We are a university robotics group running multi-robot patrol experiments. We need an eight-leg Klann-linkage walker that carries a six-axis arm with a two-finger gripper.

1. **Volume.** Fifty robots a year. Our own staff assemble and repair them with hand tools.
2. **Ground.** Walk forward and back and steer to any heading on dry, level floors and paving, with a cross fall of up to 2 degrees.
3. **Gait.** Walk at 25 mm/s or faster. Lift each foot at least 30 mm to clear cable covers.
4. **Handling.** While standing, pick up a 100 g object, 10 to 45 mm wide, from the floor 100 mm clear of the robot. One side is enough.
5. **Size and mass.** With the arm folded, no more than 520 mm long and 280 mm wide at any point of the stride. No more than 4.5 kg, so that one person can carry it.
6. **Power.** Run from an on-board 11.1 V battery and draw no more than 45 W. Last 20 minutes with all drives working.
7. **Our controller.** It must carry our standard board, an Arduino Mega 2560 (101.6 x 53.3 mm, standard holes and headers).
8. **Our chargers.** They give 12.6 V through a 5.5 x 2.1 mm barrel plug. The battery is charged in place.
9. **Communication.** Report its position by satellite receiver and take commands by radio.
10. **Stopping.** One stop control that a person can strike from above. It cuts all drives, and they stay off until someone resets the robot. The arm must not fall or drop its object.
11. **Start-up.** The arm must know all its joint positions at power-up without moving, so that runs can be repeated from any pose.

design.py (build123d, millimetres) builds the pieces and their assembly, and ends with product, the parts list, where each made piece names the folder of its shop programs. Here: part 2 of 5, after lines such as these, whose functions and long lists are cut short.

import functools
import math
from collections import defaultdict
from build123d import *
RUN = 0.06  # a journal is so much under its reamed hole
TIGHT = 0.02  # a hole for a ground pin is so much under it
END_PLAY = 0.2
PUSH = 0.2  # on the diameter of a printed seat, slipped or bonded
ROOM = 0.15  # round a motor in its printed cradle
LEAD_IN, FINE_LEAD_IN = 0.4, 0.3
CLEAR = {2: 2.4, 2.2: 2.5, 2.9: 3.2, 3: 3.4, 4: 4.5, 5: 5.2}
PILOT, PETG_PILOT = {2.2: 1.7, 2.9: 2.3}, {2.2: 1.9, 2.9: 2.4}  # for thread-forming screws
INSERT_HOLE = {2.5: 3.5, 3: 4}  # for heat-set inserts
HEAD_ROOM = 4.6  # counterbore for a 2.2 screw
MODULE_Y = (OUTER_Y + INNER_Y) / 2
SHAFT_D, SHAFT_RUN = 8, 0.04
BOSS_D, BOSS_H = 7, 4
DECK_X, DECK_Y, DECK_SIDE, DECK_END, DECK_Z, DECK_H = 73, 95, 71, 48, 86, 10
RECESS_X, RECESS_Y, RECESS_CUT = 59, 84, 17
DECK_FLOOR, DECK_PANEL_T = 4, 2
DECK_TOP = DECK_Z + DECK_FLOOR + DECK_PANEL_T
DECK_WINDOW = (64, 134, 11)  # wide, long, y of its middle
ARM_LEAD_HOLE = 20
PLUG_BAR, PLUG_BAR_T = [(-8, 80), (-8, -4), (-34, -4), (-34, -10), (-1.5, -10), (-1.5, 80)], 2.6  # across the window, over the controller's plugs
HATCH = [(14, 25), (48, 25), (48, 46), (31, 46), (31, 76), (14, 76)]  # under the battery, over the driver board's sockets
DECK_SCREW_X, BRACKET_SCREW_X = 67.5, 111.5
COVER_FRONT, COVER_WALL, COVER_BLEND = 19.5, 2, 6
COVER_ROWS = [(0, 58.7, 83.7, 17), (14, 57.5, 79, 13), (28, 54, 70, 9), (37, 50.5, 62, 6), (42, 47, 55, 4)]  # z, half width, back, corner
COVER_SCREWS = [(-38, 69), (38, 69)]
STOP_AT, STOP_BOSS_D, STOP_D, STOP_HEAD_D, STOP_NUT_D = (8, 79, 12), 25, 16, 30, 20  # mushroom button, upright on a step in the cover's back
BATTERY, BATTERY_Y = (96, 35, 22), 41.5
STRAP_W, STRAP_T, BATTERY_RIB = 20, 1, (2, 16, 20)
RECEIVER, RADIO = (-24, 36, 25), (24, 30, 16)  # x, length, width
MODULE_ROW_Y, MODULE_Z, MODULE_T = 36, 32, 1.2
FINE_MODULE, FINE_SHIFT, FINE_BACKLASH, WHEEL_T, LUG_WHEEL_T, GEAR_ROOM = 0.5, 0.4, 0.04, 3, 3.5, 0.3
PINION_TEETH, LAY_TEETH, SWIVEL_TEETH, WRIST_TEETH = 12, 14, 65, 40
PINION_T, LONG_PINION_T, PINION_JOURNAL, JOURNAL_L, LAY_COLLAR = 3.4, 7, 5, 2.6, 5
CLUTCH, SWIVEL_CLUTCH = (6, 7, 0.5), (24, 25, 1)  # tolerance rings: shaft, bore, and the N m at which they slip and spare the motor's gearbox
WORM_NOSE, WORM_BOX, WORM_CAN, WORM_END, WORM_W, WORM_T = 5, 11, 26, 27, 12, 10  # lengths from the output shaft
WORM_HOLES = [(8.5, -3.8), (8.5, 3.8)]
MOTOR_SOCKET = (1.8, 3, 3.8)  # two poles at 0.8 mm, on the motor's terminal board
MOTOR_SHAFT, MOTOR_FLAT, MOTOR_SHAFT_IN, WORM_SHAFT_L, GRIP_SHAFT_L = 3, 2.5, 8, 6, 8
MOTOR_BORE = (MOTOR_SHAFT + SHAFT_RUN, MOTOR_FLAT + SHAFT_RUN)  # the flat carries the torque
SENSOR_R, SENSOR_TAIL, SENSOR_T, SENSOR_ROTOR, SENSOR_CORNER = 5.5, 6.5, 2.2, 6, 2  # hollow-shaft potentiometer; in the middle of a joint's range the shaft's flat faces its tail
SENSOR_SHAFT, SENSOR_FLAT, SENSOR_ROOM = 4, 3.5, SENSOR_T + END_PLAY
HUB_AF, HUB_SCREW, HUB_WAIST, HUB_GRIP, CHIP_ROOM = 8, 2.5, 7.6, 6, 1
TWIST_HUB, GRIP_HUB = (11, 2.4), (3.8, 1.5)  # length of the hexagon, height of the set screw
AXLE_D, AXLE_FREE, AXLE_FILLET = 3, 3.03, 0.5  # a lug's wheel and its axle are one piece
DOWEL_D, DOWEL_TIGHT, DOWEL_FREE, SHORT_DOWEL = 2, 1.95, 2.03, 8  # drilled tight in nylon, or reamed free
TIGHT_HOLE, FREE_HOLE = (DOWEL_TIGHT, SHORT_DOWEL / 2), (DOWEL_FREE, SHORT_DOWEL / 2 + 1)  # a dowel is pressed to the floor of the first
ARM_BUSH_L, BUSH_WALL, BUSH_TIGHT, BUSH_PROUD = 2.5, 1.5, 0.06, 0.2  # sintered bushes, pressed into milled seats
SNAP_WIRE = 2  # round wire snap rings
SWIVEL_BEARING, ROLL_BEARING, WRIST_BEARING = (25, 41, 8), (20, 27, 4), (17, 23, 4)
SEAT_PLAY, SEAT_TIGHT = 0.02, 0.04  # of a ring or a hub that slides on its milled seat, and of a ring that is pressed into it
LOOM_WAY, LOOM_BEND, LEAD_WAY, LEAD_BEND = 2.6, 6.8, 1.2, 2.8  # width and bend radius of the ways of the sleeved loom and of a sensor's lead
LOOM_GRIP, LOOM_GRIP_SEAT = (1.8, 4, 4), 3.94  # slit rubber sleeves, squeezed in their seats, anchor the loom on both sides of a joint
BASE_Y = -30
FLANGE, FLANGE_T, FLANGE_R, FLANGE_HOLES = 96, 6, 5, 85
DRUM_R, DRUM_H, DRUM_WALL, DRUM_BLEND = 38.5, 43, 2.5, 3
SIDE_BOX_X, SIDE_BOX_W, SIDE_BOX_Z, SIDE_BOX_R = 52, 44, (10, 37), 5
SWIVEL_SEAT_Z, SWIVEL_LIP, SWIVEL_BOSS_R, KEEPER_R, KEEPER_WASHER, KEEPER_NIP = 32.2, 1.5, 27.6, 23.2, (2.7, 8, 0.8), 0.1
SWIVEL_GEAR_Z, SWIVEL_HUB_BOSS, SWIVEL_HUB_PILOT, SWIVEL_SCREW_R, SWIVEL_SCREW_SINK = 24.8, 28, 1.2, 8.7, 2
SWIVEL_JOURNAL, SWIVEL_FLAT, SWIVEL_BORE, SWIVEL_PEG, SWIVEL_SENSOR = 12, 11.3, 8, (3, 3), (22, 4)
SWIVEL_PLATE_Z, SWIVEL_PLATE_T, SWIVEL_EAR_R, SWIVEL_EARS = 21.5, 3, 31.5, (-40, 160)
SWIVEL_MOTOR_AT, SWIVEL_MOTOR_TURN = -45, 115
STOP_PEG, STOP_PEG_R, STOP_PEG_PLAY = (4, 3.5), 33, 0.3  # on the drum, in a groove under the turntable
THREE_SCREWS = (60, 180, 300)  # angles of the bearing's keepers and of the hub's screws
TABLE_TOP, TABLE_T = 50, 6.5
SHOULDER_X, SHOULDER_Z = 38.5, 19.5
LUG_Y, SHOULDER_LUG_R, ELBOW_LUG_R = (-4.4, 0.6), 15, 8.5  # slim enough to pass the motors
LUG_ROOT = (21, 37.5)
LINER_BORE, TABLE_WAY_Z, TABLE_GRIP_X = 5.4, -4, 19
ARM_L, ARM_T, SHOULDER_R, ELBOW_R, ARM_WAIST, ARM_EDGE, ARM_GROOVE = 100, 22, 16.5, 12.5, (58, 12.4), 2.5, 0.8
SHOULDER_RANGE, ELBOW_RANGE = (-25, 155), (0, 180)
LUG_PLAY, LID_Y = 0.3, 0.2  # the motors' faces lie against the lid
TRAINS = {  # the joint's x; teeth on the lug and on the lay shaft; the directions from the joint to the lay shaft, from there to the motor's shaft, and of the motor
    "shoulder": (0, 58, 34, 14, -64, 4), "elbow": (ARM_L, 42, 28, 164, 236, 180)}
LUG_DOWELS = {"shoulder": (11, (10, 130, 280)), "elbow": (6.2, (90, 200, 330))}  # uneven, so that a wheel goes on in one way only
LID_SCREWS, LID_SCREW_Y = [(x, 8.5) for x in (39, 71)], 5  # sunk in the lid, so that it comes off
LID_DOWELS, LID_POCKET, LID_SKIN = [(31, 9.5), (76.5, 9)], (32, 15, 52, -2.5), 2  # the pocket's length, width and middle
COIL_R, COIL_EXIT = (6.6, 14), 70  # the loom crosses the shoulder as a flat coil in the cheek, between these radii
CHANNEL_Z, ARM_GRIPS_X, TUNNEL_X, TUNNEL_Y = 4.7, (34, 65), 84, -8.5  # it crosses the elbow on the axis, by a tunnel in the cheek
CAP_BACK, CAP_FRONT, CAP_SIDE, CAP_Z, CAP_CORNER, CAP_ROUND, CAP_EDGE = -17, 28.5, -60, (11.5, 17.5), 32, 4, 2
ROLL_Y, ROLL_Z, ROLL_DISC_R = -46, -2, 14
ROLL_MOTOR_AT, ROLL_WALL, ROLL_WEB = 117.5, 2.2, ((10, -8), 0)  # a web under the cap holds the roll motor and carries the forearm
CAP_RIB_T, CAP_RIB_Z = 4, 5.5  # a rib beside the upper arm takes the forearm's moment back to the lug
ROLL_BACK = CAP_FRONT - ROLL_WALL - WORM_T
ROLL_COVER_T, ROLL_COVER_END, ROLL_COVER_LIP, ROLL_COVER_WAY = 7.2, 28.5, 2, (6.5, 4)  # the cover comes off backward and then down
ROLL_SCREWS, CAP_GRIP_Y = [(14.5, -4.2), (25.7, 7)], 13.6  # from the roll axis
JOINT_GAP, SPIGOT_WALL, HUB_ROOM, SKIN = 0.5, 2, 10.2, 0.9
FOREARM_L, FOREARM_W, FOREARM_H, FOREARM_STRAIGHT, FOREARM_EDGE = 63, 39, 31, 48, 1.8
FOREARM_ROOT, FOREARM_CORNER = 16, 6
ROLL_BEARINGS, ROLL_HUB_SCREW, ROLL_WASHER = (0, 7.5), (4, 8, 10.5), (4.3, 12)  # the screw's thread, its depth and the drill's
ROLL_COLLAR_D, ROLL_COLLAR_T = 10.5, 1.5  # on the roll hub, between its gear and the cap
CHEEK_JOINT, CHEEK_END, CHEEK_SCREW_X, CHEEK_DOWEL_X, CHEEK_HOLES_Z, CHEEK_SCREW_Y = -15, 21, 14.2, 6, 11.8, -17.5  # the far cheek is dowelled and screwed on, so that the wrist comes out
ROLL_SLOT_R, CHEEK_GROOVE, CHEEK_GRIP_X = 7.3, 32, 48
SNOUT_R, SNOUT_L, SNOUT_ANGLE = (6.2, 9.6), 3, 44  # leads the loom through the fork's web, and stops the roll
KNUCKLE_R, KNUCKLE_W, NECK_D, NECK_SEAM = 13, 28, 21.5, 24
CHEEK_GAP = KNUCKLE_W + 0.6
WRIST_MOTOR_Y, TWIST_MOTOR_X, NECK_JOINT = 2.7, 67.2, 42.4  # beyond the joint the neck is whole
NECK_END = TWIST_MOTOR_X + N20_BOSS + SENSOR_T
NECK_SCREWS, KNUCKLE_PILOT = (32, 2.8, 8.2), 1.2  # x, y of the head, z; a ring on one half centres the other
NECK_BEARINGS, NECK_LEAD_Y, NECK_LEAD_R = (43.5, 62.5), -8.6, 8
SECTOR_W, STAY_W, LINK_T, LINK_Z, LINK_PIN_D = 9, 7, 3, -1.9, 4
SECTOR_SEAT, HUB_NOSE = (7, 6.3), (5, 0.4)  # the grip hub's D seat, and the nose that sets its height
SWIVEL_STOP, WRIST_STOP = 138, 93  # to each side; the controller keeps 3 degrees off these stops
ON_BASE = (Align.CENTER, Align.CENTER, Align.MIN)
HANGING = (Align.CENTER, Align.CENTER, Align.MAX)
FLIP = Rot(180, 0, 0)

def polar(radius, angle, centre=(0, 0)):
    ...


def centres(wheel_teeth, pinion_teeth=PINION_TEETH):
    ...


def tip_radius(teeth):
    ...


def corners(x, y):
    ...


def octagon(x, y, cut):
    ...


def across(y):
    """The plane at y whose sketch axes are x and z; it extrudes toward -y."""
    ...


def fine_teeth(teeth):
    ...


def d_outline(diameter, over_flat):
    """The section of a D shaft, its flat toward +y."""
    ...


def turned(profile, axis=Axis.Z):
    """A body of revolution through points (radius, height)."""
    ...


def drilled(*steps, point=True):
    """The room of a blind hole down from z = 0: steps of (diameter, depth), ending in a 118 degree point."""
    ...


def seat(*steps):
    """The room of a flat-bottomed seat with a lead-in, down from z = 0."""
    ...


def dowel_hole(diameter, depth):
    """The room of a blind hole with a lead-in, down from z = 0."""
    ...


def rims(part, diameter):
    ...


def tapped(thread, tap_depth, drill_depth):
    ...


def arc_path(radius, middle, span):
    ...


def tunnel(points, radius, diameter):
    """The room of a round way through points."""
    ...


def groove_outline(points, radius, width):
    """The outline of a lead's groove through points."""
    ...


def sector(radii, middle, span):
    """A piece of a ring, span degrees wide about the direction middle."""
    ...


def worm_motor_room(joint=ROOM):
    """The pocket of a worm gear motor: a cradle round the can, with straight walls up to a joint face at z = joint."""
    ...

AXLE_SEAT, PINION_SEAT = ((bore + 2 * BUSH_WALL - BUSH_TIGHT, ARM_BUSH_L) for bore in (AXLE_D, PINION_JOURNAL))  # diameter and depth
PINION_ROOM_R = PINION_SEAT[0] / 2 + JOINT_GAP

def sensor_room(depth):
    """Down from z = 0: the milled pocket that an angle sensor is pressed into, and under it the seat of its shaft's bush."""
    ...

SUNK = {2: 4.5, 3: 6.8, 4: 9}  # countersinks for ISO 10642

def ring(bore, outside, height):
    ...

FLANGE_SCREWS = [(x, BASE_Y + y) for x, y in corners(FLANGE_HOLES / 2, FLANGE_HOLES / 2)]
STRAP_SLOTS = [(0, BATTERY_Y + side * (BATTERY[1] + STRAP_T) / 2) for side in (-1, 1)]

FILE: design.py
def make_deck_frame():
    with BuildPart() as frame:
        with BuildSketch():
            Polygon((DECK_X, -DECK_SIDE), (DECK_X, DECK_SIDE), (DECK_END, DECK_Y), (-DECK_END, DECK_Y), (-DECK_X, DECK_SIDE), (-DECK_X, -DECK_SIDE), (-DECK_END, -DECK_Y), (DECK_END, -DECK_Y), align=None)
            fillet(vertices().group_by(Axis.Y)[0] + vertices().group_by(Axis.Y)[-1], 40)
            with Locations((0, DECK_WINDOW[2])):
                RectangleRounded(*DECK_WINDOW[:2], 8, mode=Mode.SUBTRACT)
            Polygon(*HATCH, align=None, mode=Mode.SUBTRACT)
            for places, diameter in ((FLANGE_SCREWS, CLEAR[4]), (corners(DECK_SCREW_X, MODULE_Y), CLEAR[3]), (COVER_SCREWS, INSERT_HOLE[3]), ([STOP_AT[:2]], STOP_D + 1)):
                with Locations(*places):
                    Circle(diameter / 2, mode=Mode.SUBTRACT)
        extrude(amount=DECK_H)
        with BuildSketch(Plane.XY.offset(DECK_FLOOR)):
            Polygon(*octagon(RECESS_X, RECESS_Y, RECESS_CUT), align=None)
        extrude(amount=DECK_H, mode=Mode.SUBTRACT)
        with BuildSketch():
            Polygon(*PLUG_BAR, align=None)
        extrude(amount=PLUG_BAR_T)
    return frame.part


def make_deck_panel():
    with BuildPart() as panel:
        with BuildSketch():
            Polygon(*octagon(RECESS_X - 0.3, RECESS_Y - 0.3, RECESS_CUT), align=None)
            for places, diameter in ((FLANGE_SCREWS, CLEAR[4]), (COVER_SCREWS, CLEAR[3]), ([(0, BASE_Y)], ARM_LEAD_HOLE), ([STOP_AT[:2]], STOP_D + 1)):
                with Locations(*places):
                    Circle(diameter / 2, mode=Mode.SUBTRACT)
            with Locations(*STRAP_SLOTS):
                SlotCenterToCenter(STRAP_W + 1, DECK_PANEL_T, mode=Mode.SUBTRACT)
            Polygon(*HATCH, align=None, mode=Mode.SUBTRACT)
        extrude(amount=DECK_PANEL_T)
    return panel.part


def cover_body(wall):
    with BuildPart() as body:
        for z, half, back, cut in COVER_ROWS:
            height = z - wall if z == COVER_ROWS[-1][0] else z * (1 - wall / COVER_ROWS[-1][0])
            half, back, front = half - wall, back - wall, COVER_FRONT + wall
            with BuildSketch(Plane.XY.offset(height)):
                Polygon((half, front), (half, back - cut), (half - cut, back), (cut - half, back), (-half, back - cut), (-half, front), align=None)
                fillet(vertices().sort_by(Axis.Y)[2:], COVER_BLEND - wall)
        loft()
    return body.part


MODULE_SCREWS = [(x + side * (length / 2 - 3), MODULE_ROW_Y + side * (width / 2 - 3)) for x, length, width in (RECEIVER, RADIO) for side in (-1, 1)]


def make_cover():
    height, step_r = COVER_ROWS[-1][0], STOP_HEAD_D / 2 + 1.5
    with BuildPart() as cover:
        add(cover_body(COVER_WALL))
        with Locations(*COVER_SCREWS):
            Cylinder(BOSS_D / 2 + COVER_WALL, height, align=ON_BASE, mode=Mode.SUBTRACT)
        with Locations(*[(x, y, MODULE_Z) for x, y in MODULE_SCREWS]):
            Cylinder(2.6, height, align=ON_BASE, mode=Mode.SUBTRACT)
        with Locations(*[(end * (BATTERY[0] + BATTERY_RIB[0] + 4 * END_PLAY) / 2, COVER_FRONT) for end in (-1, 1)]):
            Box(*BATTERY_RIB, align=(Align.CENTER, Align.MIN, Align.MIN), mode=Mode.SUBTRACT)  # ribs at the battery's ends
        with Locations((*STOP_AT[:2], STOP_AT[2] - COVER_WALL)):
            Cylinder(step_r + COVER_WALL, height, align=ON_BASE, mode=Mode.SUBTRACT)
            Cylinder(STOP_BOSS_D / 2 - COVER_WALL, STOP_AT[2] - COVER_WALL, align=HANGING)
    room = cover.part
    with BuildPart() as cover:
        add(cover_body(0))
        with Locations(STOP_AT):
            Cylinder(STOP_BOSS_D / 2, STOP_AT[2], align=HANGING)
            Cylinder(step_r, height, align=ON_BASE, mode=Mode.SUBTRACT)
            Hole((STOP_D + PUSH) / 2)  # for a 16 mm panel button
        with Locations((0, COVER_ROWS[0][2])):  # the step reaches over the deck's rim
            Box(2 * DECK_X, STOP_BOSS_D, DECK_Z + DECK_H - DECK_TOP + END_PLAY, align=(Align.CENTER, Align.MIN, Align.MIN), mode=Mode.SUBTRACT)
        add(room, mode=Mode.SUBTRACT)
        with Locations(*[(x, y, height) for x, y in COVER_SCREWS]):
            CounterBoreHole(CLEAR[3] / 2, BOSS_D / 2, height - COVER_WALL)
        with Locations(*[(x, y, MODULE_Z) for x, y in MODULE_SCREWS]):
            Cylinder(PILOT[2.2] / 2, 7, align=ON_BASE, mode=Mode.SUBTRACT)
    return cover.part


# ---------------------------------------------------------------- arm
SWIVEL_PLATE = Pos(0, 0, SWIVEL_PLATE_Z) * Rot(0, 0, SWIVEL_MOTOR_AT)
SWIVEL_MOTOR = Pos(centres(SWIVEL_TEETH), 0) * Rot(0, 0, SWIVEL_MOTOR_TURN)  # on the plate
SWIVEL_MOTOR_SCREWS = [tuple((SWIVEL_MOTOR * Pos(at)).position)[:2] for at in WORM_HOLES]
SWIVEL_PLATE_SCREWS = [polar(SWIVEL_EAR_R, angle) for angle in SWIVEL_EARS]
SWIVEL_SEATS = [((0, 0), SWIVEL_JOURNAL + 2 * BUSH_WALL - TIGHT), ((centres(SWIVEL_TEETH), 0), PINION_JOURNAL + 2 * BUSH_WALL - TIGHT)]
KEEPER_Z = SWIVEL_SEAT_Z + SWIVEL_BEARING[2]
SWIVEL_HUB_SCREWS = [polar(SWIVEL_SCREW_R, angle) for angle in THREE_SCREWS]
SWIVEL_PINION_Z = SWIVEL_PLATE_Z + SWIVEL_PLATE_T + JOURNAL_L - ARM_BUSH_L + PINION_T  # its top


def make_arm_base():
    _, outside, width = SWIVEL_BEARING
    low, high = SIDE_BOX_Z
    with BuildPart() as side_box:
        with Locations((0, 0, low)):
            Box(SIDE_BOX_X, SIDE_BOX_W, high - low, align=(Align.MIN, Align.CENTER, Align.MIN))
        fillet(edges(), SIDE_BOX_R)
        Cylinder(DRUM_R, DRUM_H, align=ON_BASE, rotation=(0, 0, 180))
        fillet(edges(Select.NEW), DRUM_BLEND)
    with BuildPart() as base:
        with BuildSketch():
            RectangleRounded(FLANGE, FLANGE, FLANGE_R)
        extrude(amount=FLANGE_T)
        fillet(edges().group_by(Axis.Z)[-1], 1.5)
        Cylinder(DRUM_R, DRUM_H, align=ON_BASE, rotation=(0, 0, 180))
        fillet(rims(base, 2 * DRUM_R).sort_by(Axis.Z)[0], DRUM_BLEND)
        add(side_box.part)
        Cylinder(DRUM_R - DRUM_WALL, DRUM_H - DRUM_WALL, align=ON_BASE, mode=Mode.SUBTRACT)
        with Locations((0, 0, low + DRUM_WALL)):
            Box(SIDE_BOX_X - DRUM_WALL, SIDE_BOX_W - 2 * DRUM_WALL, high - low - 2 * DRUM_WALL, align=(Align.MIN, Align.CENTER, Align.MIN), mode=Mode.SUBTRACT)
        with Locations((0, 0, SWIVEL_SEAT_Z - SWIVEL_LIP)):
            Cylinder(SWIVEL_BOSS_R + SWIVEL_LIP, DRUM_H - SWIVEL_SEAT_Z + SWIVEL_LIP, align=ON_BASE)
        with Locations((*polar(centres(SWIVEL_TEETH) + MOTOR_SHAFT / 2, SWIVEL_MOTOR_AT), SWIVEL_PINION_Z + 2 * END_PLAY)):  # a peg keeps the pinion on its shaft
            Cylinder(STOP_PEG[0] / 2, SWIVEL_SEAT_Z - SWIVEL_PINION_Z - 1, align=ON_BASE)
        with Locations(*[SWIVEL_PLATE * Pos(x, y, SWIVEL_PLATE_T) for x, y in SWIVEL_PLATE_SCREWS]):
            Cylinder(DRUM_R - SWIVEL_EAR_R - 1.5, DRUM_H - SWIVEL_PLATE_Z - SWIVEL_PLATE_T - 1, align=ON_BASE)
            Cylinder(PILOT[2.9] / 2, 11, align=ON_BASE, mode=Mode.SUBTRACT)
        with Locations((-STOP_PEG_R, 0, DRUM_H)):
            Cylinder(STOP_PEG[0] / 2, STOP_PEG[1], align=ON_BASE)
        with Locations((0, 0, DRUM_H)):
            Cylinder(SWIVEL_BOSS_R, DRUM_H - KEEPER_Z + KEEPER_NIP, align=HANGING, mode=Mode.SUBTRACT)
        with Locations((0, 0, KEEPER_Z - KEEPER_NIP)):  # the ring stands proud of the milled face, so that the keepers nip it
            add(seat((outside - SEAT_TIGHT, width - KEEPER_NIP), (outside - 4, width + SWIVEL_LIP)), mode=Mode.SUBTRACT)
            with Locations(*[polar(KEEPER_R, angle) for angle in THREE_SCREWS]):
                Cylinder(PILOT[2.2] / 2, 7.5, align=HANGING, mode=Mode.SUBTRACT)
        with Locations(*corners(FLANGE_HOLES / 2, FLANGE_HOLES / 2)):
            Hole(CLEAR[4] / 2)
    return base.part


def make_swivel_plate():
    """Carries the swivel's motor; its two bushes, on the gear's and the pinion's journal, fix the mesh."""
    with BuildPart() as plate:
        with BuildSketch():
            for places, radius in (([(0, 0)], SWIVEL_SENSOR[0] / 2), ([SWIVEL_SEATS[1][0]], 7), (SWIVEL_MOTOR_SCREWS + SWIVEL_PLATE_SCREWS, 3.8)):
                with Locations(*places):
                    Circle(radius)
            make_hull()
            for places, diameter in (*[([at], size) for at, size in SWIVEL_SEATS], (SWIVEL_PLATE_SCREWS, CLEAR[3])):
                with Locations(*places):
                    Circle(diameter / 2, mode=Mode.SUBTRACT)
        extrude(amount=SWIVEL_PLATE_T)
        for _, diameter in SWIVEL_SEATS:
            chamfer(rims(plate, diameter).sort_by(Axis.Z)[-1], LEAD_IN)
        with Locations(*[(x, y, SWIVEL_PLATE_T) for x, y in SWIVEL_MOTOR_SCREWS]):
            CounterSinkHole(CLEAR[2] / 2, SUNK[2] / 2, counter_sink_angle=90)
    return plate.part


LUG_T, LUG_MIDDLE = LUG_Y[1] - LUG_Y[0], sum(LUG_Y) / 2
FORK_Y = (LUG_Y[0] - LUG_PLAY, LUG_Y[1] + LUG_PLAY)
COIL_Y = FORK_Y[0] - LOOM_WAY / 2
WHEEL_TURNS = {"shoulder": -sum(SHOULDER_RANGE) / 2, "elbow": -sum(ELBOW_RANGE) / 2}  # about y: they centre the ranges on the sensors' tracks
TABLE_WAY = [(0, 0, -18), (0, 0, TABLE_WAY_Z), (SHOULDER_X - 10, LUG_MIDDLE, TABLE_WAY_Z), (SHOULDER_X - COIL_R[0] - 1, LUG_MIDDLE, SHOULDER_Z - 9),
             (SHOULDER_X - COIL_R[0], COIL_Y, SHOULDER_Z - 2.5), (SHOULDER_X - COIL_R[0], COIL_Y, SHOULDER_Z + 0.5)]
TABLE_GRIP = Location(Plane(Vector(TABLE_WAY[1]) + (Vector(TABLE_WAY[2]) - Vector(TABLE_WAY[1])).normalized() * TABLE_GRIP_X, x_dir=(0, 0, -1), z_dir=Vector(TABLE_WAY[2]) - Vector(TABLE_WAY[1])))
HUB_END = SWIVEL_SEAT_Z - TABLE_TOP + SWIVEL_HUB_PILOT + JOINT_GAP


def lug_dowels(joint):
    """The x and z of a lug's dowels."""
    radius, angles = LUG_DOWELS[joint]
    return [polar(radius, angle) for angle in angles]


def lug_holes(joint):
    """The holes of a lug's axle and of its wheel's dowels; they are cut in one jig."""
    with BuildPart() as room:
        for (x, z), diameter in (((0, 0), AXLE_FREE), *[(at, DOWEL_TIGHT) for at in lug_dowels(joint)]):
            with Locations(Plane((x, LUG_Y[1], z), z_dir=(0, 1, 0))):
                add(seat((diameter, LUG_T)))
    return room.part


def grip_room(way_in):
    """The seat of a loom grip that lies along z and is pressed in from +x."""
    with BuildPart() as room:
        Cylinder(LOOM_GRIP_SEAT / 2, LOOM_GRIP[2] + END_PLAY)
        Box(way_in, LOOM_GRIP_SEAT, LOOM_GRIP[2] + END_PLAY, align=(Align.MIN, Align.CENTER, Align.CENTER))
    return room.part


def make_turntable():
    """Its top at z = 0. The loom rises inside the lug, and leaves its face for the coil in the upper arm."""
    journal, shoulder_z = (SWIVEL_BEARING[0] - SEAT_PLAY) / 2, KEEPER_Z - TABLE_TOP
    way_r, liner_r, boss_r = LINER_BORE / 2, SWIVEL_BORE / 2 - PUSH, SWIVEL_HUB_BOSS / 2 + 0.5
    swing = SWIVEL_STOP - math.degrees(STOP_PEG_PLAY / STOP_PEG_R)
    with BuildPart() as table:
        add(turned([(0, 0), (DRUM_R - 0.5, 0), (DRUM_R, -0.5), (DRUM_R, -TABLE_T), (boss_r, -TABLE_T), (boss_r, shoulder_z),
                    (journal, shoulder_z), (journal, HUB_END + LEAD_IN), (journal - LEAD_IN, HUB_END), (0, HUB_END)]))
        with BuildSketch(across(LUG_Y[1])):
            with Locations((SHOULDER_X, SHOULDER_Z)):
                Circle(SHOULDER_LUG_R)
            Polygon((LUG_ROOT[0], 0), (LUG_ROOT[0], -1), (LUG_ROOT[1], -1), (LUG_ROOT[1], 0), polar(SHOULDER_LUG_R, -60, (SHOULDER_X, SHOULDER_Z)), polar(SHOULDER_LUG_R, 175, (SHOULDER_X, SHOULDER_Z)), align=None)
        extrude(amount=LUG_T)
        with Locations((SHOULDER_X, 0, SHOULDER_Z)):
            add(lug_holes("shoulder"), mode=Mode.SUBTRACT)
        add(tunnel(TABLE_WAY, LOOM_BEND, LOOM_WAY + 2 * END_PLAY), mode=Mode.SUBTRACT)
        with Locations(TABLE_GRIP):
            add(grip_room(TABLE_T), mode=Mode.SUBTRACT)
        with BuildSketch(Plane.XY.offset(-TABLE_T)):  # the groove's ends stop the swivel
            SlotArc(arc_path(STOP_PEG_R, 180, 2 * swing), STOP_PEG[0] + 2 * STOP_PEG_PLAY)
        extrude(amount=STOP_PEG[1], mode=Mode.SUBTRACT)
        # A tube lines the hub's bore, so that the loom twists on nylon
        add(turned([(way_r, HUB_END), (way_r, LINER_END + LEAD_IN), (way_r + LEAD_IN, LINER_END), (liner_r, LINER_END), (liner_r, HUB_END)]))
        with Locations((0, 0, HUB_END)):
            Cone(way_r, LOOM_WAY / 2, 3, align=ON_BASE, mode=Mode.SUBTRACT)
            with Locations(*SWIVEL_HUB_SCREWS):
                Cylinder(PILOT[2.2] / 2, 8, align=ON_BASE, mode=Mode.SUBTRACT)
            with Locations((SWIVEL_SCREW_R, 0)):  # a peg clocks the hub
                Cone(SWIVEL_PEG[0] / 2 - LEAD_IN, (SWIVEL_PEG[0] - PUSH) / 2, SWIVEL_PEG[1], align=HANGING)
    return table.part


SWIVEL_HUB_BOSS_H = SWIVEL_SEAT_Z - SWIVEL_GEAR_Z
SWIVEL_HUB_TOP = SWIVEL_HUB_BOSS_H + SWIVEL_HUB_PILOT
SWIVEL_JOURNAL_L = SWIVEL_GEAR_Z - SWIVEL_PLATE_Z + SWIVEL_SENSOR[1]
LINER_END = SWIVEL_GEAR_Z - SWIVEL_JOURNAL_L - JOINT_GAP - TABLE_TOP


def make_swivel_hub():
    """Carries the swivel gear on its clutch. Its hollow journal, under z = 0, runs in the swivel plate and turns the angle sensor by a flat."""
    journal, pilot = (SWIVEL_JOURNAL - SHAFT_RUN) / 2, (SWIVEL_BEARING[0] - RUN) / 2
    with BuildPart() as hub:
        with Locations((0, 0, WHEEL_T)):
            Cylinder(pilot, SWIVEL_HUB_TOP - WHEEL_T, align=ON_BASE)
            Cylinder(SWIVEL_HUB_BOSS / 2, SWIVEL_HUB_BOSS_H - WHEEL_T, align=ON_BASE)
        Cylinder(SWIVEL_CLUTCH[0] / 2, WHEEL_T, align=ON_BASE)
        Cylinder(journal, SWIVEL_JOURNAL_L, align=HANGING)
        Hole(SWIVEL_BORE / 2)
        chamfer([rims(hub, 2 * pilot).sort_by(Axis.Z)[-1], *[rims(hub, size).sort_by(Axis.Z)[0] for size in (2 * journal, SWIVEL_CLUTCH[0])], *rims(hub, SWIVEL_BORE)], LEAD_IN)
        with Locations((0, SWIVEL_FLAT - SWIVEL_JOURNAL / 2 - SHAFT_RUN, -SWIVEL_JOURNAL_L)):
            Box(SWIVEL_JOURNAL, SWIVEL_JOURNAL, SWIVEL_SENSOR[1] + END_PLAY, align=(Align.CENTER, Align.MIN, Align.MIN), mode=Mode.SUBTRACT)
        with Locations(*[Plane((x, y, 0), z_dir=(0, 0, -1)) for x, y in SWIVEL_HUB_SCREWS]):
            CounterBoreHole(CLEAR[2.2] / 2, HEAD_ROOM / 2, SWIVEL_SCREW_SINK)
        with Locations((SWIVEL_SCREW_R, 0)):
            Hole(SWIVEL_PEG[0] / 2)
    return hub.part


def clutch_wheel(teeth, clutch=CLUTCH):
    """A wheel that is pressed, with its face at z = 0 first, over a tolerance ring."""
    with BuildPart() as wheel:
        extrude(fine_teeth(teeth), WHEEL_T, dir=(0, 0, 1))
        Hole(clutch[1] / 2)
        chamfer(rims(wheel, clutch[1]).sort_by(Axis.Z)[0], FINE_LEAD_IN)
    return wheel.part


def make_swivel_gear():
    return clutch_wheel(SWIVEL_TEETH, SWIVEL_CLUTCH)


def make_shoulder_lay_gear():
    return clutch_wheel(TRAINS["shoulder"][2])


def make_elbow_lay_gear():
    return clutch_wheel(TRAINS["elbow"][2])


def make_wrist_gear():
    return clutch_wheel(WRIST_TEETH)


def steps_profile(*steps):
    """The end of a shaft from its tip down: steps of (diameter, from z, to z), each with a lead-in at its from."""
    return [at for diameter, tip, root in steps
            for at in ((diameter / 2 - FINE_LEAD_IN, tip), (diameter / 2, tip + math.copysign(FINE_LEAD_IN, root - tip)), (diameter / 2, root))]


JOURNAL_D = AXLE_D - TIGHT


def sensor_end_profile(root, collar):
    """A journal, the angle sensor's seat, and between the heights collar and root a clutch's seat."""
    top = collar + SENSOR_ROOM
    return steps_profile((JOURNAL_D, top + JOURNAL_L, top), (SENSOR_SHAFT, top, collar), (CLUTCH[0], collar, root))


def sensor_end(root, collar):
    """That end of a shaft, with the sensor's flat toward +y."""
    profile = sensor_end_profile(root, collar)
    with BuildPart() as end:
        add(turned([(0, profile[0][1]), *profile, (0, root)]))
        with Locations((0, SENSOR_FLAT - SENSOR_SHAFT / 2, collar)):
            Box(SENSOR_SHAFT, SENSOR_SHAFT, SENSOR_ROOM, align=(Align.CENTER, Align.MIN, Align.MIN), mode=Mode.SUBTRACT)
    return end.part


LAY_Y = LUG_Y[1] + LUG_WHEEL_T + GEAR_ROOM  # the lay gears' faces
LID_FLOOR = LAY_Y + WHEEL_T + END_PLAY  # the faces of the lid's bushes
AXLE_COLLAR = LID_FLOOR + ARM_BUSH_L - JOURNAL_L - SENSOR_ROOM - LUG_Y[1]
AXLE_PROFILE = steps_profile((JOURNAL_D, FORK_Y[0] + BUSH_PROUD - ARM_BUSH_L + END_PLAY - LUG_Y[1], 0))


def wheel_dowels(joint):
    """The places of a lug's dowels on its wheel."""
    radius, angles = LUG_DOWELS[joint]
    return [polar(radius, -angle - WHEEL_TURNS[joint]) for angle in angles]


def lug_wheel(joint):
    """A wheel with its axle, which slides onto the dowels in the face of a lug, at z = 0."""
    with BuildPart() as wheel:
        extrude(fine_teeth(TRAINS[joint][1]), LUG_WHEEL_T, dir=(0, 0, 1))
        with Locations(*wheel_dowels(joint)):
            Hole(DOWEL_FREE / 2)
        add(sensor_end(LUG_WHEEL_T, AXLE_COLLAR))
        add(turned([(0, AXLE_PROFILE[0][1]), *AXLE_PROFILE, (0, 0)]))
        fillet(rims(wheel, JOURNAL_D).filter_by_position(Axis.Z, 0, 0), AXLE_FILLET)
    return wheel.part


def make_shoulder_gear():
    return lug_wheel("shoulder")


def make_elbow_gear():
    return lug_wheel("elbow")


LAY_T, LAY_FOOT = LAY_Y - LUG_Y[1] - END_PLAY, LID_Y + END_PLAY / 2 - LAY_Y
LAY_SEAT_END = LID_FLOOR + ARM_BUSH_L - JOURNAL_L - LAY_Y
LAY_PROFILES = (steps_profile((JOURNAL_D, LAY_SEAT_END + JOURNAL_L, LAY_SEAT_END), (CLUTCH[0], LAY_SEAT_END, 0)),
                steps_profile((JOURNAL_D, LAY_FOOT - JOURNAL_L, LAY_FOOT), (LAY_COLLAR, LAY_FOOT, -LAY_T)))


def make_lay_shaft():
    """Its teeth lie under z = 0, and the seat of the lay gear's clutch above."""
    with BuildPart() as shaft:
        extrude(fine_teeth(LAY_TEETH), LAY_T, dir=(0, 0, -1))
        for profile in LAY_PROFILES:
            add(turned([(0, profile[0][1]), *profile, (0, profile[-1][1])]))
    return shaft.part


def bore_mouth():
    """The lead-in of a D bore, down from z = 0."""
    with BuildPart() as mouth:
        Cone(MOTOR_SHAFT / 2 + LEAD_IN - 1, MOTOR_SHAFT / 2 + LEAD_IN, 1, align=HANGING)
    return mouth.part


def pinion(width):
    """Its journal runs in a bush beside the teeth, which takes their load off the motor's shaft."""
    journal, length = PINION_JOURNAL - TIGHT, width + JOURNAL_L
    with BuildPart() as gear:
        extrude(fine_teeth(PINION_TEETH), width, dir=(0, 0, 1))
        Cylinder(journal / 2, length, align=ON_BASE)
        chamfer(rims(gear, journal).sort_by(Axis.Z)[-1], LEAD_IN / 2)
        extrude(d_outline(*MOTOR_BORE), length, mode=Mode.SUBTRACT)
        for end in (Plane.XY.offset(length), Plane.YX):
            with Locations(end):
                add(bore_mouth(), mode=Mode.SUBTRACT)
    return gear.part


def make_pinion():
    return pinion(PINION_T)


def make_long_pinion():
    return pinion(LONG_PINION_T)


def hexagon(start, end):
    """A hub's hexagon between two heights, with flats toward y; it is chamfered at its end."""
    back = math.copysign(HUB_AF / 2 + LEAD_IN, start - end)
    with BuildPart() as body:
        with BuildSketch(Plane.XY.offset(start)):
            RegularPolygon(HUB_AF / 2, 6, major_radius=False)
        extrude(amount=end - start)
        add(turned([(0, end + 10 * back), (HUB_AF, end + 10 * back), (HUB_AF, end + back), (HUB_AF / 2 - LEAD_IN, end), (0, end)]), mode=Mode.INTERSECT)
    return body.part


def motor_hub_room(start, end, screw_z):
    """The D bore of a hub from its mouth at start, and the thread of its set screw on the flat."""
    with BuildPart() as room:
        extrude(Pos(0, 0, start) * d_outline(*MOTOR_BORE), end - start)
        with Locations(Plane.YX.offset(-start)):
            add(bore_mouth())
        with Locations(Plane((0, 0, screw_z), z_dir=(0, 1, 0))):
            Cylinder(HUB_SCREW / 2, HUB_AF, align=ON_BASE)
    return room.part


def make_drive_hub():
    with BuildPart() as hub:
        add(hexagon(0, TWIST_HUB[0]))
        add(motor_hub_room(0, *TWIST_HUB), mode=Mode.SUBTRACT)
    return hub.part


GRIP_HUB_PROFILE = [(HUB_NOSE[0] / 2, -LINK_T - HUB_NOSE[1]), (HUB_NOSE[0] / 2, -LINK_T), *steps_profile((SECTOR_SEAT[0], -LINK_T, 0))]


def make_grip_hub():
    """The drive sector is pressed on its D seat against the hexagon's shoulder, at z = 0, before it goes on the motor."""
    nose = GRIP_HUB_PROFILE[0][1]
    with BuildPart() as hub:
        add(turned([(0, nose), *GRIP_HUB_PROFILE, (0, 0)]))
        with Locations((0, SECTOR_SEAT[1] - SECTOR_SEAT[0] / 2)):
            Box(HUB_AF, HUB_AF, HUB_AF, align=(Align.CENTER, Align.MIN, Align.MAX), mode=Mode.SUBTRACT)
        add(hexagon(0, GRIP_HUB[0]))
        add(motor_hub_room(nose, *GRIP_HUB), mode=Mode.SUBTRACT)
    return hub.part


HUB_COLLAR = WHEEL_T + END_PLAY
HUB_BUSH = HUB_COLLAR + SENSOR_ROOM + JOURNAL_L - ARM_BUSH_L  # from a wrist gear's face to the bush of its hub
MESH_DEPTH = GEAR_ROOM + PINION_T + JOURNAL_L - ARM_BUSH_L  # from a motor's face to its pinion's bush
ROLL_GEAR_X, BEND_GEAR_Y = ROLL_BACK - JOINT_GAP, WRIST_MOTOR_Y + JOINT_GAP + WHEEL_T
ROLL_HUB_L = CAP_FRONT + JOINT_GAP + FOREARM_ROOT + END_PLAY - ROLL_GEAR_X
BEND_HUB_L = KNUCKLE_W / 2 - WRIST_BEARING[2] + HUB_GRIP - BEND_GEAR_Y

def make_bend_hub():
    with BuildPart() as hub:
        add(hexagon(0, -BEND_HUB_L))
        add(sensor_end(0, HUB_COLLAR))
    return hub.part


def make_roll_hub():
    """Its collar and a screw in its end keep the forearm on the cap, also while the clutch slips."""
    with BuildPart() as hub:
        add(hexagon(HUB_GRIP - ROLL_HUB_L, -ROLL_HUB_L))
        Cylinder(HUB_WAIST / 2, ROLL_HUB_L - HUB_GRIP, align=HANGING)
        Cylinder(ROLL_COLLAR_D / 2, ROLL_COLLAR_T, align=HANGING)
        add(sensor_end(0, HUB_COLLAR))
        with Locations(Plane.YX.offset(ROLL_HUB_L)):
            add(tapped(*ROLL_HUB_SCREW), mode=Mode.SUBTRACT)
    return hub.part


def hub_pocket(depth):
    """The room of a broached hexagon down from z = 0, with flats toward y, over its drilled pilot hole."""
    with BuildPart() as pocket:
        add(seat((HUB_AF, depth + CHIP_ROOM)))
        with BuildSketch():
            RegularPolygon((HUB_AF + SEAT_PLAY) / 2, 6, major_radius=False)
        extrude(amount=-depth)
    return pocket.part


def lay_at(joint):
    x, teeth, _, toward, *_ = TRAINS[joint]
    return polar(centres(teeth, LAY_TEETH), toward, (x, 0))


def pinion_at(joint):
    _, _, teeth, _, toward, _ = TRAINS[joint]
    return polar(centres(teeth), toward, lay_at(joint))


def in_arm(at, y, toward=0):
    """A place in the upper arm whose z points to the lid, and whose x points in the direction toward."""
    along, up = polar(1, toward)
    return Location(Plane((at[0], y, at[1]), x_dir=(along, 0, up), z_dir=(0, 1, 0)))


ARM_MOTORS = {joint: in_arm(pinion_at(joint), LID_Y, train[-1]) for joint, train in TRAINS.items()}
ARM_SENSORS = {joint: in_arm((train[0], 0), LID_FLOOR - SENSOR_T, -90) for joint, train in TRAINS.items()}
LID_POCKETS = {joint: sensor * Pos(0, 0, LAY_Y + SENSOR_T - LID_FLOOR) * FLIP for joint, sensor in ARM_SENSORS.items()}
ARM_GRIPS = [Location(Plane((x, COIL_Y, CHANNEL_Z), x_dir=(0, 1, 0), z_dir=(1, 0, 0))) for x in ARM_GRIPS_X]
CHANNEL = [polar(COIL_R[1], COIL_EXIT), (ARM_GRIPS_X[0] - 5, CHANNEL_Z), (TUNNEL_X - 3, CHANNEL_Z)]
ELBOW_TUNNEL = [(ARM_GRIPS_X[1] + 3, COIL_Y, CHANNEL_Z), (ARM_GRIPS_X[1] + 7, COIL_Y, CHANNEL_Z), (TUNNEL_X, TUNNEL_Y, CHANNEL_Z), (ARM_L, TUNNEL_Y, 0), (ARM_L, -ARM_T / 2 - LOOM_BEND, 0)]
SENSOR_GROOVES = {"shoulder": [(0, -SENSOR_TAIL), (0, -10), (20, -12), (27, -12), (40, -7)], "elbow": [(ARM_L, -SENSOR_TAIL), (ARM_L, -10.4), (75, -10.4), (64, -7)]}


def upper_arm_outline(inset=0):
    shoulder, waist, elbow = (radius - inset for radius in (SHOULDER_R, ARM_WAIST[1], ELBOW_R))
    with BuildSketch() as outline:
        with BuildLine():
            ThreePointArc(polar(shoulder, 82), (-shoulder, 0), polar(shoulder, -82))
            ThreePointArc((ARM_L, elbow), (ARM_L + elbow, 0), (ARM_L, -elbow))
            for side in (-1, 1):
                Spline(polar(shoulder, side * 82), (ARM_WAIST[0], side * waist), (ARM_L, side * elbow), tangents=(polar(1, -side * 8), (1, 0)))
        make_face()
    return outline.sketch


@functools.cache
def upper_arm_body():
    """The whole link, forked at both ends; shoulder axis at the origin."""
    with BuildPart() as arm:
        extrude(Plane.XZ * upper_arm_outline(), ARM_T / 2, both=True)
        fillet(edges().group_by(Axis.Y)[0] + edges().group_by(Axis.Y)[-1], ARM_EDGE)
        with BuildSketch(across(FORK_Y[1])):
            Circle(SHOULDER_LUG_R + LUG_PLAY)
            with Locations((SHOULDER_LUG_R - 1 - ARM_L / 2, 0), (ARM_L - ELBOW_LUG_R - LUG_PLAY + ARM_L / 2, 0)):
                Rectangle(ARM_L, 4 * SHOULDER_R)
        extrude(amount=FORK_Y[1] - FORK_Y[0], mode=Mode.SUBTRACT)
    return arm.part


LAY_HOLE_L = JOURNAL_L + 2 * END_PLAY


def make_upper_arm():
    plugs = [(motor * Pos(WORM_END + MOTOR_SOCKET[0] / 2, 0)).position for motor in ARM_MOTORS.values()]
    with BuildPart() as arm:
        add(upper_arm_body())
        split(bisect_by=across(LID_Y), keep=Keep.TOP)
        with BuildSketch(across(LID_Y)):  # a groove runs along both edges from fork to fork
            add(upper_arm_outline(-ARM_GROOVE))
            add(upper_arm_outline(ARM_GROOVE), mode=Mode.SUBTRACT)
        extrude(amount=LID_Y - FORK_Y[0], mode=Mode.SUBTRACT)
        with Locations(*ARM_MOTORS.values()):
            add(worm_motor_room(), mode=Mode.SUBTRACT)
        with BuildSketch(across(LID_Y)):  # the coil's chamber, which the lug shuts, the loom's channel, and room for the motors' plugs
            Circle(COIL_R[1] + LOOM_WAY / 2 - END_PLAY)
            Circle(COIL_R[0] - LOOM_WAY / 2, mode=Mode.SUBTRACT)
            add(groove_outline(CHANNEL, 3 * LOOM_BEND, LOOM_WAY))
            with Locations(((plugs[0].X + plugs[1].X) / 2, CHANNEL_Z)):
                Rectangle(plugs[1].X - plugs[0].X + 2 * MOTOR_SOCKET[1], CHANNEL_Z - plugs[1].Z + MOTOR_SOCKET[1] / 2 + ROOM, align=(Align.CENTER, Align.MAX))
        extrude(amount=LID_Y - COIL_Y + LOOM_WAY / 2, mode=Mode.SUBTRACT)
        add(tunnel(ELBOW_TUNNEL, LOOM_BEND - 1, LOOM_WAY - 2 * END_PLAY), mode=Mode.SUBTRACT)
        with Locations(*ARM_GRIPS):
            add(grip_room(ARM_T), mode=Mode.SUBTRACT)
        with Locations(*[in_arm((x, 0), FORK_Y[0]) for x in (0, ARM_L)]):
            add(seat((AXLE_SEAT[0], ARM_BUSH_L - BUSH_PROUD)), mode=Mode.SUBTRACT)
        for places, room in ((LID_SCREWS, drilled((PILOT[2.2], 5.8))), (LID_DOWELS, dowel_hole(*TIGHT_HOLE)), (map(lay_at, TRAINS), seat((AXLE_FREE, LAY_HOLE_L)))):
            with Locations(*[in_arm(at, LID_Y) for at in places]):
                add(room, mode=Mode.SUBTRACT)
    return arm.part


def make_upper_arm_lid():
    """It shuts the gears in; its seats, which fix the meshes, are milled in one set-up."""
    with BuildPart() as lid:
        add(upper_arm_body())
        split(bisect_by=across(LID_Y), keep=Keep.BOTTOM)
        for joint, (x, teeth, lay_teeth, *_) in TRAINS.items():
            for at, radius, floor in (((x, 0), tip_radius(teeth) + GEAR_ROOM, LAY_Y), (lay_at(joint), tip_radius(lay_teeth) + GEAR_ROOM, LID_FLOOR), (pinion_at(joint), PINION_ROOM_R, LID_FLOOR)):
                with Locations(in_arm(at, floor)):
                    Cylinder(radius, ARM_T, align=HANGING, mode=Mode.SUBTRACT)
            with Locations(LID_POCKETS[joint]):
                add(sensor_room(LID_FLOOR - LAY_Y), mode=Mode.SUBTRACT)
            for at, size in ((lay_at(joint), AXLE_SEAT), (pinion_at(joint), PINION_SEAT)):
                with Locations(in_arm(at, LID_FLOOR) * FLIP):
                    add(seat(size), mode=Mode.SUBTRACT)
            with BuildSketch(across(LID_FLOOR - END_PLAY)):
                add(groove_outline(SENSOR_GROOVES[joint], LEAD_BEND, LEAD_WAY))
            extrude(amount=ARM_T, mode=Mode.SUBTRACT)
        with BuildSketch(across(ARM_T / 2 - LID_SKIN)):
            with Locations(LID_POCKET[2:]):
                RectangleRounded(*LID_POCKET[:2], LID_SKIN)
        extrude(amount=ARM_T, mode=Mode.SUBTRACT)
        with Locations(*[in_arm(at, LID_Y) * FLIP for at in LID_DOWELS]):
            add(dowel_hole(*FREE_HOLE), mode=Mode.SUBTRACT)
        with Locations(*[in_arm(at, ARM_T / 2) for at in LID_SCREWS]):
            CounterBoreHole(CLEAR[2.2] / 2, HEAD_ROOM / 2, ARM_T / 2 - LID_SCREW_Y)
    return lid.part


def behind_roll(x, at=(0, 0)):
    """A place in the cap, at y and z from the roll axis, whose z points backward and whose x points to the elbow."""
    return Location(Plane((x, ROLL_Y + at[0], ROLL_Z + at[1]), x_dir=(0, 1, 0), z_dir=(-1, 0, 0)))


ROLL_PINION = polar(centres(WRIST_TEETH), ROLL_MOTOR_AT)
ROLL_MOTOR = behind_roll(ROLL_BACK, ROLL_PINION)
ROLL_PINION_SEAT = ROLL_MOTOR * Pos(0, 0, MESH_DEPTH) * FLIP
ROLL_POCKET = (behind_roll(ROLL_BACK - MESH_DEPTH) * FLIP, JOINT_GAP + HUB_BUSH - MESH_DEPTH)  # the mouth and the depth of the sensor's pocket
ROLL_BORE_L = ROLL_BEARINGS[1] + ROLL_BEARING[2]
ROLL_SPIGOT = JOINT_GAP + ROLL_BORE_L
CAP_GRIP = behind_roll(ROLL_BACK + LOOM_GRIP[2] / 2, (CAP_GRIP_Y, 0))
ROLL_TUNNEL = [(x, ROLL_Y + y, ROLL_Z) for x, y in ((ROLL_BACK, CAP_GRIP_Y), (ROLL_BACK + 6.4, CAP_GRIP_Y), (CAP_FRONT + 0.4, ROLL_SLOT_R), (CAP_FRONT + ROLL_SPIGOT + SNOUT_L + 1, ROLL_SLOT_R))]


def spigot(bore, shoulder, length):
    """A seat for bearings' inner rings, rooted under z = 0."""
    radius = (bore - SEAT_PLAY) / 2
    return turned([(0, -0.5), (bore / 2 + 1, -0.5), (bore / 2 + 1, shoulder), (radius, shoulder), (radius, length - LEAD_IN), (radius - LEAD_IN, length), (0, length)])


def snap_groove(diameter):
    """The groove of a round wire snap ring, about z = 0."""
    with BuildPart() as groove:
        Torus(diameter / 2, (SNAP_WIRE + PUSH / 2) / 2)
    return groove.part


def roll_housing_outline(top):
    """In y and z: the round face that carries the forearm, and the web round its motor."""
    (low_y, low_z), end_z = ROLL_WEB
    end = -ARM_T / 2 - JOINT_GAP
    with BuildSketch() as outline:
        with Locations((ROLL_Y, ROLL_Z)):
            Circle(ROLL_DISC_R)
        Polygon((ROLL_Y + low_y, ROLL_Z + low_z), (end, ROLL_Z + end_z), (end, top), (CAP_SIDE, top), (CAP_SIDE, ROLL_Z), align=None)
        with Locations((ROLL_Y, top)):
            Rectangle(ARM_L, ARM_L, align=(Align.CENTER, Align.MIN), mode=Mode.SUBTRACT)
    return outline.sketch


def cap_outline():
    with BuildSketch() as outline:
        with Locations((CAP_BACK, CAP_SIDE)):
            Rectangle(CAP_FRONT - CAP_BACK, ARM_T / 2 - CAP_SIDE, align=Align.MIN)
        back_corner = vertices().group_by(Axis.X)[0].sort_by(Axis.Y)[0]
        fillet([corner for corner in vertices() if corner != back_corner], CAP_ROUND)
        fillet(vertices().group_by(Axis.X)[0].sort_by(Axis.Y)[0], CAP_CORNER)
    return outline.sketch


def make_elbow_cap():
    """Elbow axis at the origin, +x along the forearm. The roll motor lies across the top of the web, and goes in from behind."""
    roll_face = Plane((CAP_FRONT, ROLL_Y, ROLL_Z), x_dir=(0, 1, 0), z_dir=(1, 0, 0))
    with BuildPart() as cap:
        extrude(Pos(0, 0, CAP_Z[0]) * cap_outline(), CAP_Z[1] - CAP_Z[0])
        fillet(edges().group_by(Axis.Z)[0] + edges().group_by(Axis.Z)[-1], CAP_EDGE)
        Box(4 * CAP_FRONT, ARM_T + 2 * JOINT_GAP, 2 * ELBOW_R + 0.8, mode=Mode.SUBTRACT)  # the upper arm folds into this recess
        with BuildSketch(across(LUG_Y[1])):
            Circle(ELBOW_LUG_R)
            Rectangle(2 * ELBOW_LUG_R, CAP_Z[0] + 3, align=(Align.CENTER, Align.MIN))
        extrude(amount=LUG_T)
        add(lug_holes("elbow"), mode=Mode.SUBTRACT)
        extrude(Plane.YZ.offset(ROLL_BACK) * roll_housing_outline(CAP_Z[0] + CAP_EDGE + 1), CAP_FRONT - ROLL_BACK, dir=(1, 0, 0))
        with BuildSketch(across(-ARM_T / 2 - JOINT_GAP)):
            Polygon((CAP_BACK + CAP_EDGE, CAP_Z[0] + 1), (CAP_BACK + CAP_EDGE, CAP_Z[0]), (-ELBOW_LUG_R, CAP_RIB_Z), (ROLL_BACK, ROLL_Z + ROLL_WEB[1]), (ROLL_BACK, CAP_Z[0] + 1), align=None)
        extrude(amount=CAP_RIB_T, dir=(0, -1, 0))
        with Locations(roll_face):
            add(spigot(ROLL_BEARING[0], JOINT_GAP, ROLL_SPIGOT))
        extrude(roll_face.offset(ROLL_SPIGOT) * sector(SNOUT_R, 0, SNOUT_ANGLE), SNOUT_L, dir=(1, 0, 0))
        with BuildSketch(Plane.YZ.offset(ROLL_GEAR_X)):  # a recess, open to the motor's pocket: the hub's collar bears on its floor when the forearm is pulled
            with Locations((ROLL_Y, ROLL_Z)):
                Circle(ROLL_COLLAR_D / 2 + GEAR_ROOM)
                Rectangle(ROLL_COLLAR_D + 2 * GEAR_ROOM, ROLL_PINION[1], align=(Align.CENTER, Align.MIN))
        extrude(amount=ROLL_COLLAR_T + END_PLAY, mode=Mode.SUBTRACT)
        with Locations(behind_roll(ROLL_BACK)):
            Hole(HUB_AF / math.sqrt(3) + END_PLAY / 2)
        with Locations(ROLL_MOTOR):
            add(worm_motor_room(WORM_T + 2 * ROOM), mode=Mode.SUBTRACT)
            with Locations((-WORM_NOSE - ROOM, 0)):
                Box(WORM_NOSE + WORM_END + MOTOR_SOCKET[0] + 2 * ROOM, WORM_W + 2 * ROOM, WORM_T + JOINT_GAP + END_PLAY, align=(Align.MIN, Align.CENTER, Align.MIN), mode=Mode.SUBTRACT)
            Cylinder(PINION_ROOM_R + SKIN + END_PLAY, ROLL_COVER_T + ROLL_COVER_WAY[0] + END_PLAY, align=ON_BASE, mode=Mode.SUBTRACT)
        with Locations(ROLL_MOTOR * Pos(WORM_END + MOTOR_SOCKET[0] / 2, 0)):  # room for the motor's plug, above its socket
            Box(MOTOR_SOCKET[0] + 2 * ROOM, WORM_W / 2 + ROOM, WORM_T - 2, align=(Align.CENTER, Align.MAX, Align.MAX), mode=Mode.SUBTRACT)
        add(tunnel(ROLL_TUNNEL, LOOM_BEND - 1, LOOM_WAY), mode=Mode.SUBTRACT)
        with Locations(CAP_GRIP):
            Cylinder(LOOM_GRIP_SEAT / 2, LOOM_GRIP[2], mode=Mode.SUBTRACT)
        with Locations(*[behind_roll(ROLL_BACK, at) for at in ROLL_SCREWS]):
            Cylinder(PILOT[2.2] / 2, 8.5, align=HANGING, mode=Mode.SUBTRACT)
    return cap.part


def make_roll_cover():
    """In the cap's coordinates. It holds the roll motor in, and carries the sensor and the two bushes that fix the mesh; the hub's journal centres it."""
    bush_floor = JOINT_GAP + HUB_BUSH + ARM_BUSH_L
    with BuildPart() as cover:
        with BuildSketch(Plane.YZ.offset(ROLL_BACK)):
            add(roll_housing_outline(CAP_Z[0] - END_PLAY))
            with Locations((ROLL_Y + ROLL_COVER_END, ROLL_Z)):
                Rectangle(ARM_L, ARM_L, align=(Align.MIN, Align.CENTER), mode=Mode.SUBTRACT)
            with Locations((ROLL_Y + ROLL_SCREWS[0][0] + HEAD_ROOM, ROLL_Z)):
                Rectangle(ARM_L, ARM_L, align=(Align.MIN, Align.MAX), mode=Mode.SUBTRACT)
            with Locations((ROLL_Y + ROLL_PINION[0], ROLL_Z + ROLL_PINION[1])):
                Circle(PINION_ROOM_R + SKIN)
        extrude(amount=-ROLL_COVER_T)
        with Locations(behind_roll(ROLL_BACK)):
            Cylinder(AXLE_SEAT[0] / 2 + 2, bush_floor + SKIN, align=ON_BASE)
            Cylinder(tip_radius(WRIST_TEETH) + GEAR_ROOM, MESH_DEPTH, align=ON_BASE, mode=Mode.SUBTRACT)
            with Locations((SENSOR_TAIL - 1, 0)):  # slot of the loom and the leads
                Box(ARM_L, LOOM_WAY, ROLL_COVER_T, align=(Align.MIN, Align.CENTER, Align.MIN), mode=Mode.SUBTRACT)
        with Locations(ROLL_POCKET[0]):
            add(sensor_room(ROLL_POCKET[1]), mode=Mode.SUBTRACT)
        with Locations(ROLL_MOTOR):
            Cylinder(PINION_ROOM_R, MESH_DEPTH, align=ON_BASE, mode=Mode.SUBTRACT)
        with Locations(ROLL_PINION_SEAT):
            add(seat(PINION_SEAT), mode=Mode.SUBTRACT)
        with Locations(*[behind_roll(ROLL_BACK - ROLL_COVER_T, at) for at in ROLL_SCREWS]):
            CounterBoreHole(CLEAR[2.2] / 2, HEAD_ROOM / 2 + END_PLAY, ROLL_COVER_T - ROLL_COVER_LIP)
    return cover.part


ROLL_HUB_POCKET = (Location(Plane((ROLL_BORE_L + JOINT_GAP, 0, 0), x_dir=(0, 0, 1), z_dir=(-1, 0, 0))), FOREARM_ROOT - ROLL_BORE_L - JOINT_GAP)  # mouth and depth
BEND_HUB_POCKET = (Location(Plane((FOREARM_L, KNUCKLE_W / 2 - WRIST_BEARING[2], 0), x_dir=(0, 0, 1), z_dir=(0, -1, 0))), HUB_GRIP + END_PLAY)
CHEEK_WAY_Y = -CHEEK_GAP / 2 - LOOM_GRIP[1] / 2
CHEEK_GRIP = Location(Plane((CHEEK_GRIP_X, CHEEK_WAY_Y, 0), x_dir=(0, 1, 0), z_dir=(1, 0, 0)))


def on_cheek(x, y):
    """The two places of a screw or a dowel of the lead cheek; their z points outward."""
    return [Location(Plane((x, y, side * CHEEK_HOLES_Z), z_dir=(0, -1, 0))) for side in (-1, 1)]


@functools.cache
def forearm_body():
    """The whole fork: its root's back face at x = 0, on the roll axis; the drive cheek toward +y."""
    outside = ROLL_BEARING[1]
    bore, _, wrist_width = WRIST_BEARING
    with BuildPart() as fork:
        with BuildSketch():
            Rectangle(FOREARM_L + 2 * KNUCKLE_R, FOREARM_W, align=(Align.MIN, Align.CENTER))
            fillet(vertices().group_by(Axis.X)[0], FOREARM_CORNER - 1)
        extrude(amount=FOREARM_H / 2, both=True)
        with BuildSketch(Plane.XZ):
            with BuildLine():
                tip = ThreePointArc(polar(KNUCKLE_R, 76, (FOREARM_L, 0)), (FOREARM_L + KNUCKLE_R, 0), polar(KNUCKLE_R, -76, (FOREARM_L, 0)))
                Polyline(tip @ 0, (FOREARM_STRAIGHT, FOREARM_H / 2), (0, FOREARM_H / 2), (0, -FOREARM_H / 2), (FOREARM_STRAIGHT, -FOREARM_H / 2), tip @ 1)
            make_face()
        extrude(amount=FOREARM_W, both=True, mode=Mode.INTERSECT)
        fillet(edges().filter_by(lambda edge: abs(edge.center().Z) > FOREARM_H / 2 - 0.01 and edge.center().X < FOREARM_STRAIGHT - 1 or abs(edge.center().Y) > FOREARM_W / 2 - 0.01 and edge.center().X > FOREARM_STRAIGHT + 1), FOREARM_EDGE)
        with BuildSketch():
            with Locations((FOREARM_ROOT, 0)):
                RectangleRounded(2 * FOREARM_L, CHEEK_GAP, FOREARM_CORNER, align=(Align.MIN, Align.CENTER))
        extrude(amount=FOREARM_H, both=True, mode=Mode.SUBTRACT)
        with Locations(Plane((0, 0, 0), x_dir=(0, 0, 1), z_dir=(-1, 0, 0))):
            add(seat((outside - SEAT_TIGHT, ROLL_BORE_L), (outside - 2, ROLL_BORE_L + JOINT_GAP)), mode=Mode.SUBTRACT)
        window = sector((SNOUT_R[0] - 2 * ROOM, SNOUT_R[1] + 2 * ROOM), 180, 2 * WRIST_STOP + SNOUT_ANGLE)  # the cap's snout swings in it, and its ends stop the roll
        extrude(Plane.YZ * window, FOREARM_ROOT + 2, dir=(1, 0, 0), mode=Mode.SUBTRACT)
        shoulder = (CHEEK_GAP - KNUCKLE_W) / 2
        with Locations(*[Plane((FOREARM_L, side * CHEEK_GAP / 2, 0), x_dir=(1, 0, 0), z_dir=(0, -side, 0)) for side in (-1, 1)]):
            add(spigot(bore, shoulder, shoulder + wrist_width))
        for mouth, depth in (ROLL_HUB_POCKET, BEND_HUB_POCKET):
            with Locations(mouth):
                add(hub_pocket(depth), mode=Mode.SUBTRACT)
        with BuildSketch(across(-CHEEK_GAP / 2)):  # a groove leads the loom under the spigot, and through it
            SlotCenterPoint((FOREARM_L - CHEEK_GROOVE / 2, 0), (FOREARM_L, 0), LOOM_WAY)
        extrude(amount=(LOOM_GRIP[1] + LOOM_WAY) / 2, mode=Mode.SUBTRACT)
        with Locations(CHEEK_GRIP):
            add(grip_room(LOOM_GRIP[1]), mode=Mode.SUBTRACT)
        with Locations(Plane((FOREARM_L, -CHEEK_GAP / 2, 0), z_dir=(0, 1, 0))):
            Cylinder(bore / 2 - SPIGOT_WALL, shoulder + wrist_width, align=ON_BASE, mode=Mode.SUBTRACT)
        with Locations(*on_cheek(CHEEK_SCREW_X, -FOREARM_W / 2)):
            add(drilled((HEAD_ROOM, FOREARM_W / 2 + CHEEK_SCREW_Y), (CLEAR[2.2], FOREARM_W / 2 + CHEEK_JOINT), (PILOT[2.2], FOREARM_W / 2 + CHEEK_JOINT + 8), point=False), mode=Mode.SUBTRACT)
        with Locations(*on_cheek(CHEEK_DOWEL_X, CHEEK_JOINT)):
            add(dowel_hole(*TIGHT_HOLE), mode=Mode.SUBTRACT)
        with Locations(*[place * FLIP for place in on_cheek(CHEEK_DOWEL_X, CHEEK_JOINT)]):
            add(dowel_hole(*FREE_HOLE), mode=Mode.SUBTRACT)
    return fork.part


def forearm_half(play, mode):
    """play: between the root's end and the lead cheek."""
    with BuildPart() as shell:
        add(forearm_body())
        with BuildSketch():
            Polygon((-1, -FOREARM_W), (2 * FOREARM_L, -FOREARM_W), (2 * FOREARM_L, 0), (CHEEK_END + play, 0), (CHEEK_END + play, CHEEK_JOINT), (-1, CHEEK_JOINT), align=None)
        extrude(amount=FOREARM_H, both=True, mode=mode)
    return shell.part


def make_forearm_drive_half():
    return forearm_half(0, Mode.SUBTRACT)


def make_forearm_lead_half():
    return forearm_half(END_PLAY, Mode.INTERSECT)


ROLL_SPACER = (ROLL_BEARING[1] - 2.4, ROLL_BEARING[1] - PUSH, ROLL_BEARINGS[1] - ROLL_BEARING[2])


def make_roll_spacer():
    """Between the outer rings of the roll bearings."""
    return ring(*ROLL_SPACER)


WRIST_MOTOR = Location(Plane((centres(WRIST_TEETH), WRIST_MOTOR_Y, 0), x_dir=(1, 0, 0), z_dir=(0, 1, 0)))
BEND_PINION_SEAT = WRIST_MOTOR * Pos(0, 0, MESH_DEPTH) * FLIP
BEND_SENSOR = Location(Plane((0, WRIST_MOTOR_Y, 0), x_dir=(-1, 0, 0), z_dir=(0, -1, 0)))
TWIST_MOTOR = Location(Plane((TWIST_MOTOR_X, 0, 0), x_dir=(0, -1, 0), z_dir=(1, 0, 0)))
TWIST_HUB_X = NECK_END + END_PLAY
NECK_RINGS = (NECK_BEARINGS[0] + ROLL_BEARING[2] + SNAP_WIRE / 2, NECK_BEARINGS[1] - SNAP_WIRE / 2)  # the first takes a pull on the hand, the second a push
SLEEVE_RING = NECK_BEARINGS[0] - SNAP_WIRE / 2
KNUCKLE_SCREWS = [(*NECK_SCREWS[:2], side * NECK_SCREWS[2]) for side in (-1, 1)]
PILOT_R = tip_radius(WRIST_TEETH) + GEAR_ROOM + KNUCKLE_PILOT
BEND_LEAD_X = -SENSOR_TAIL - LEAD_BEND
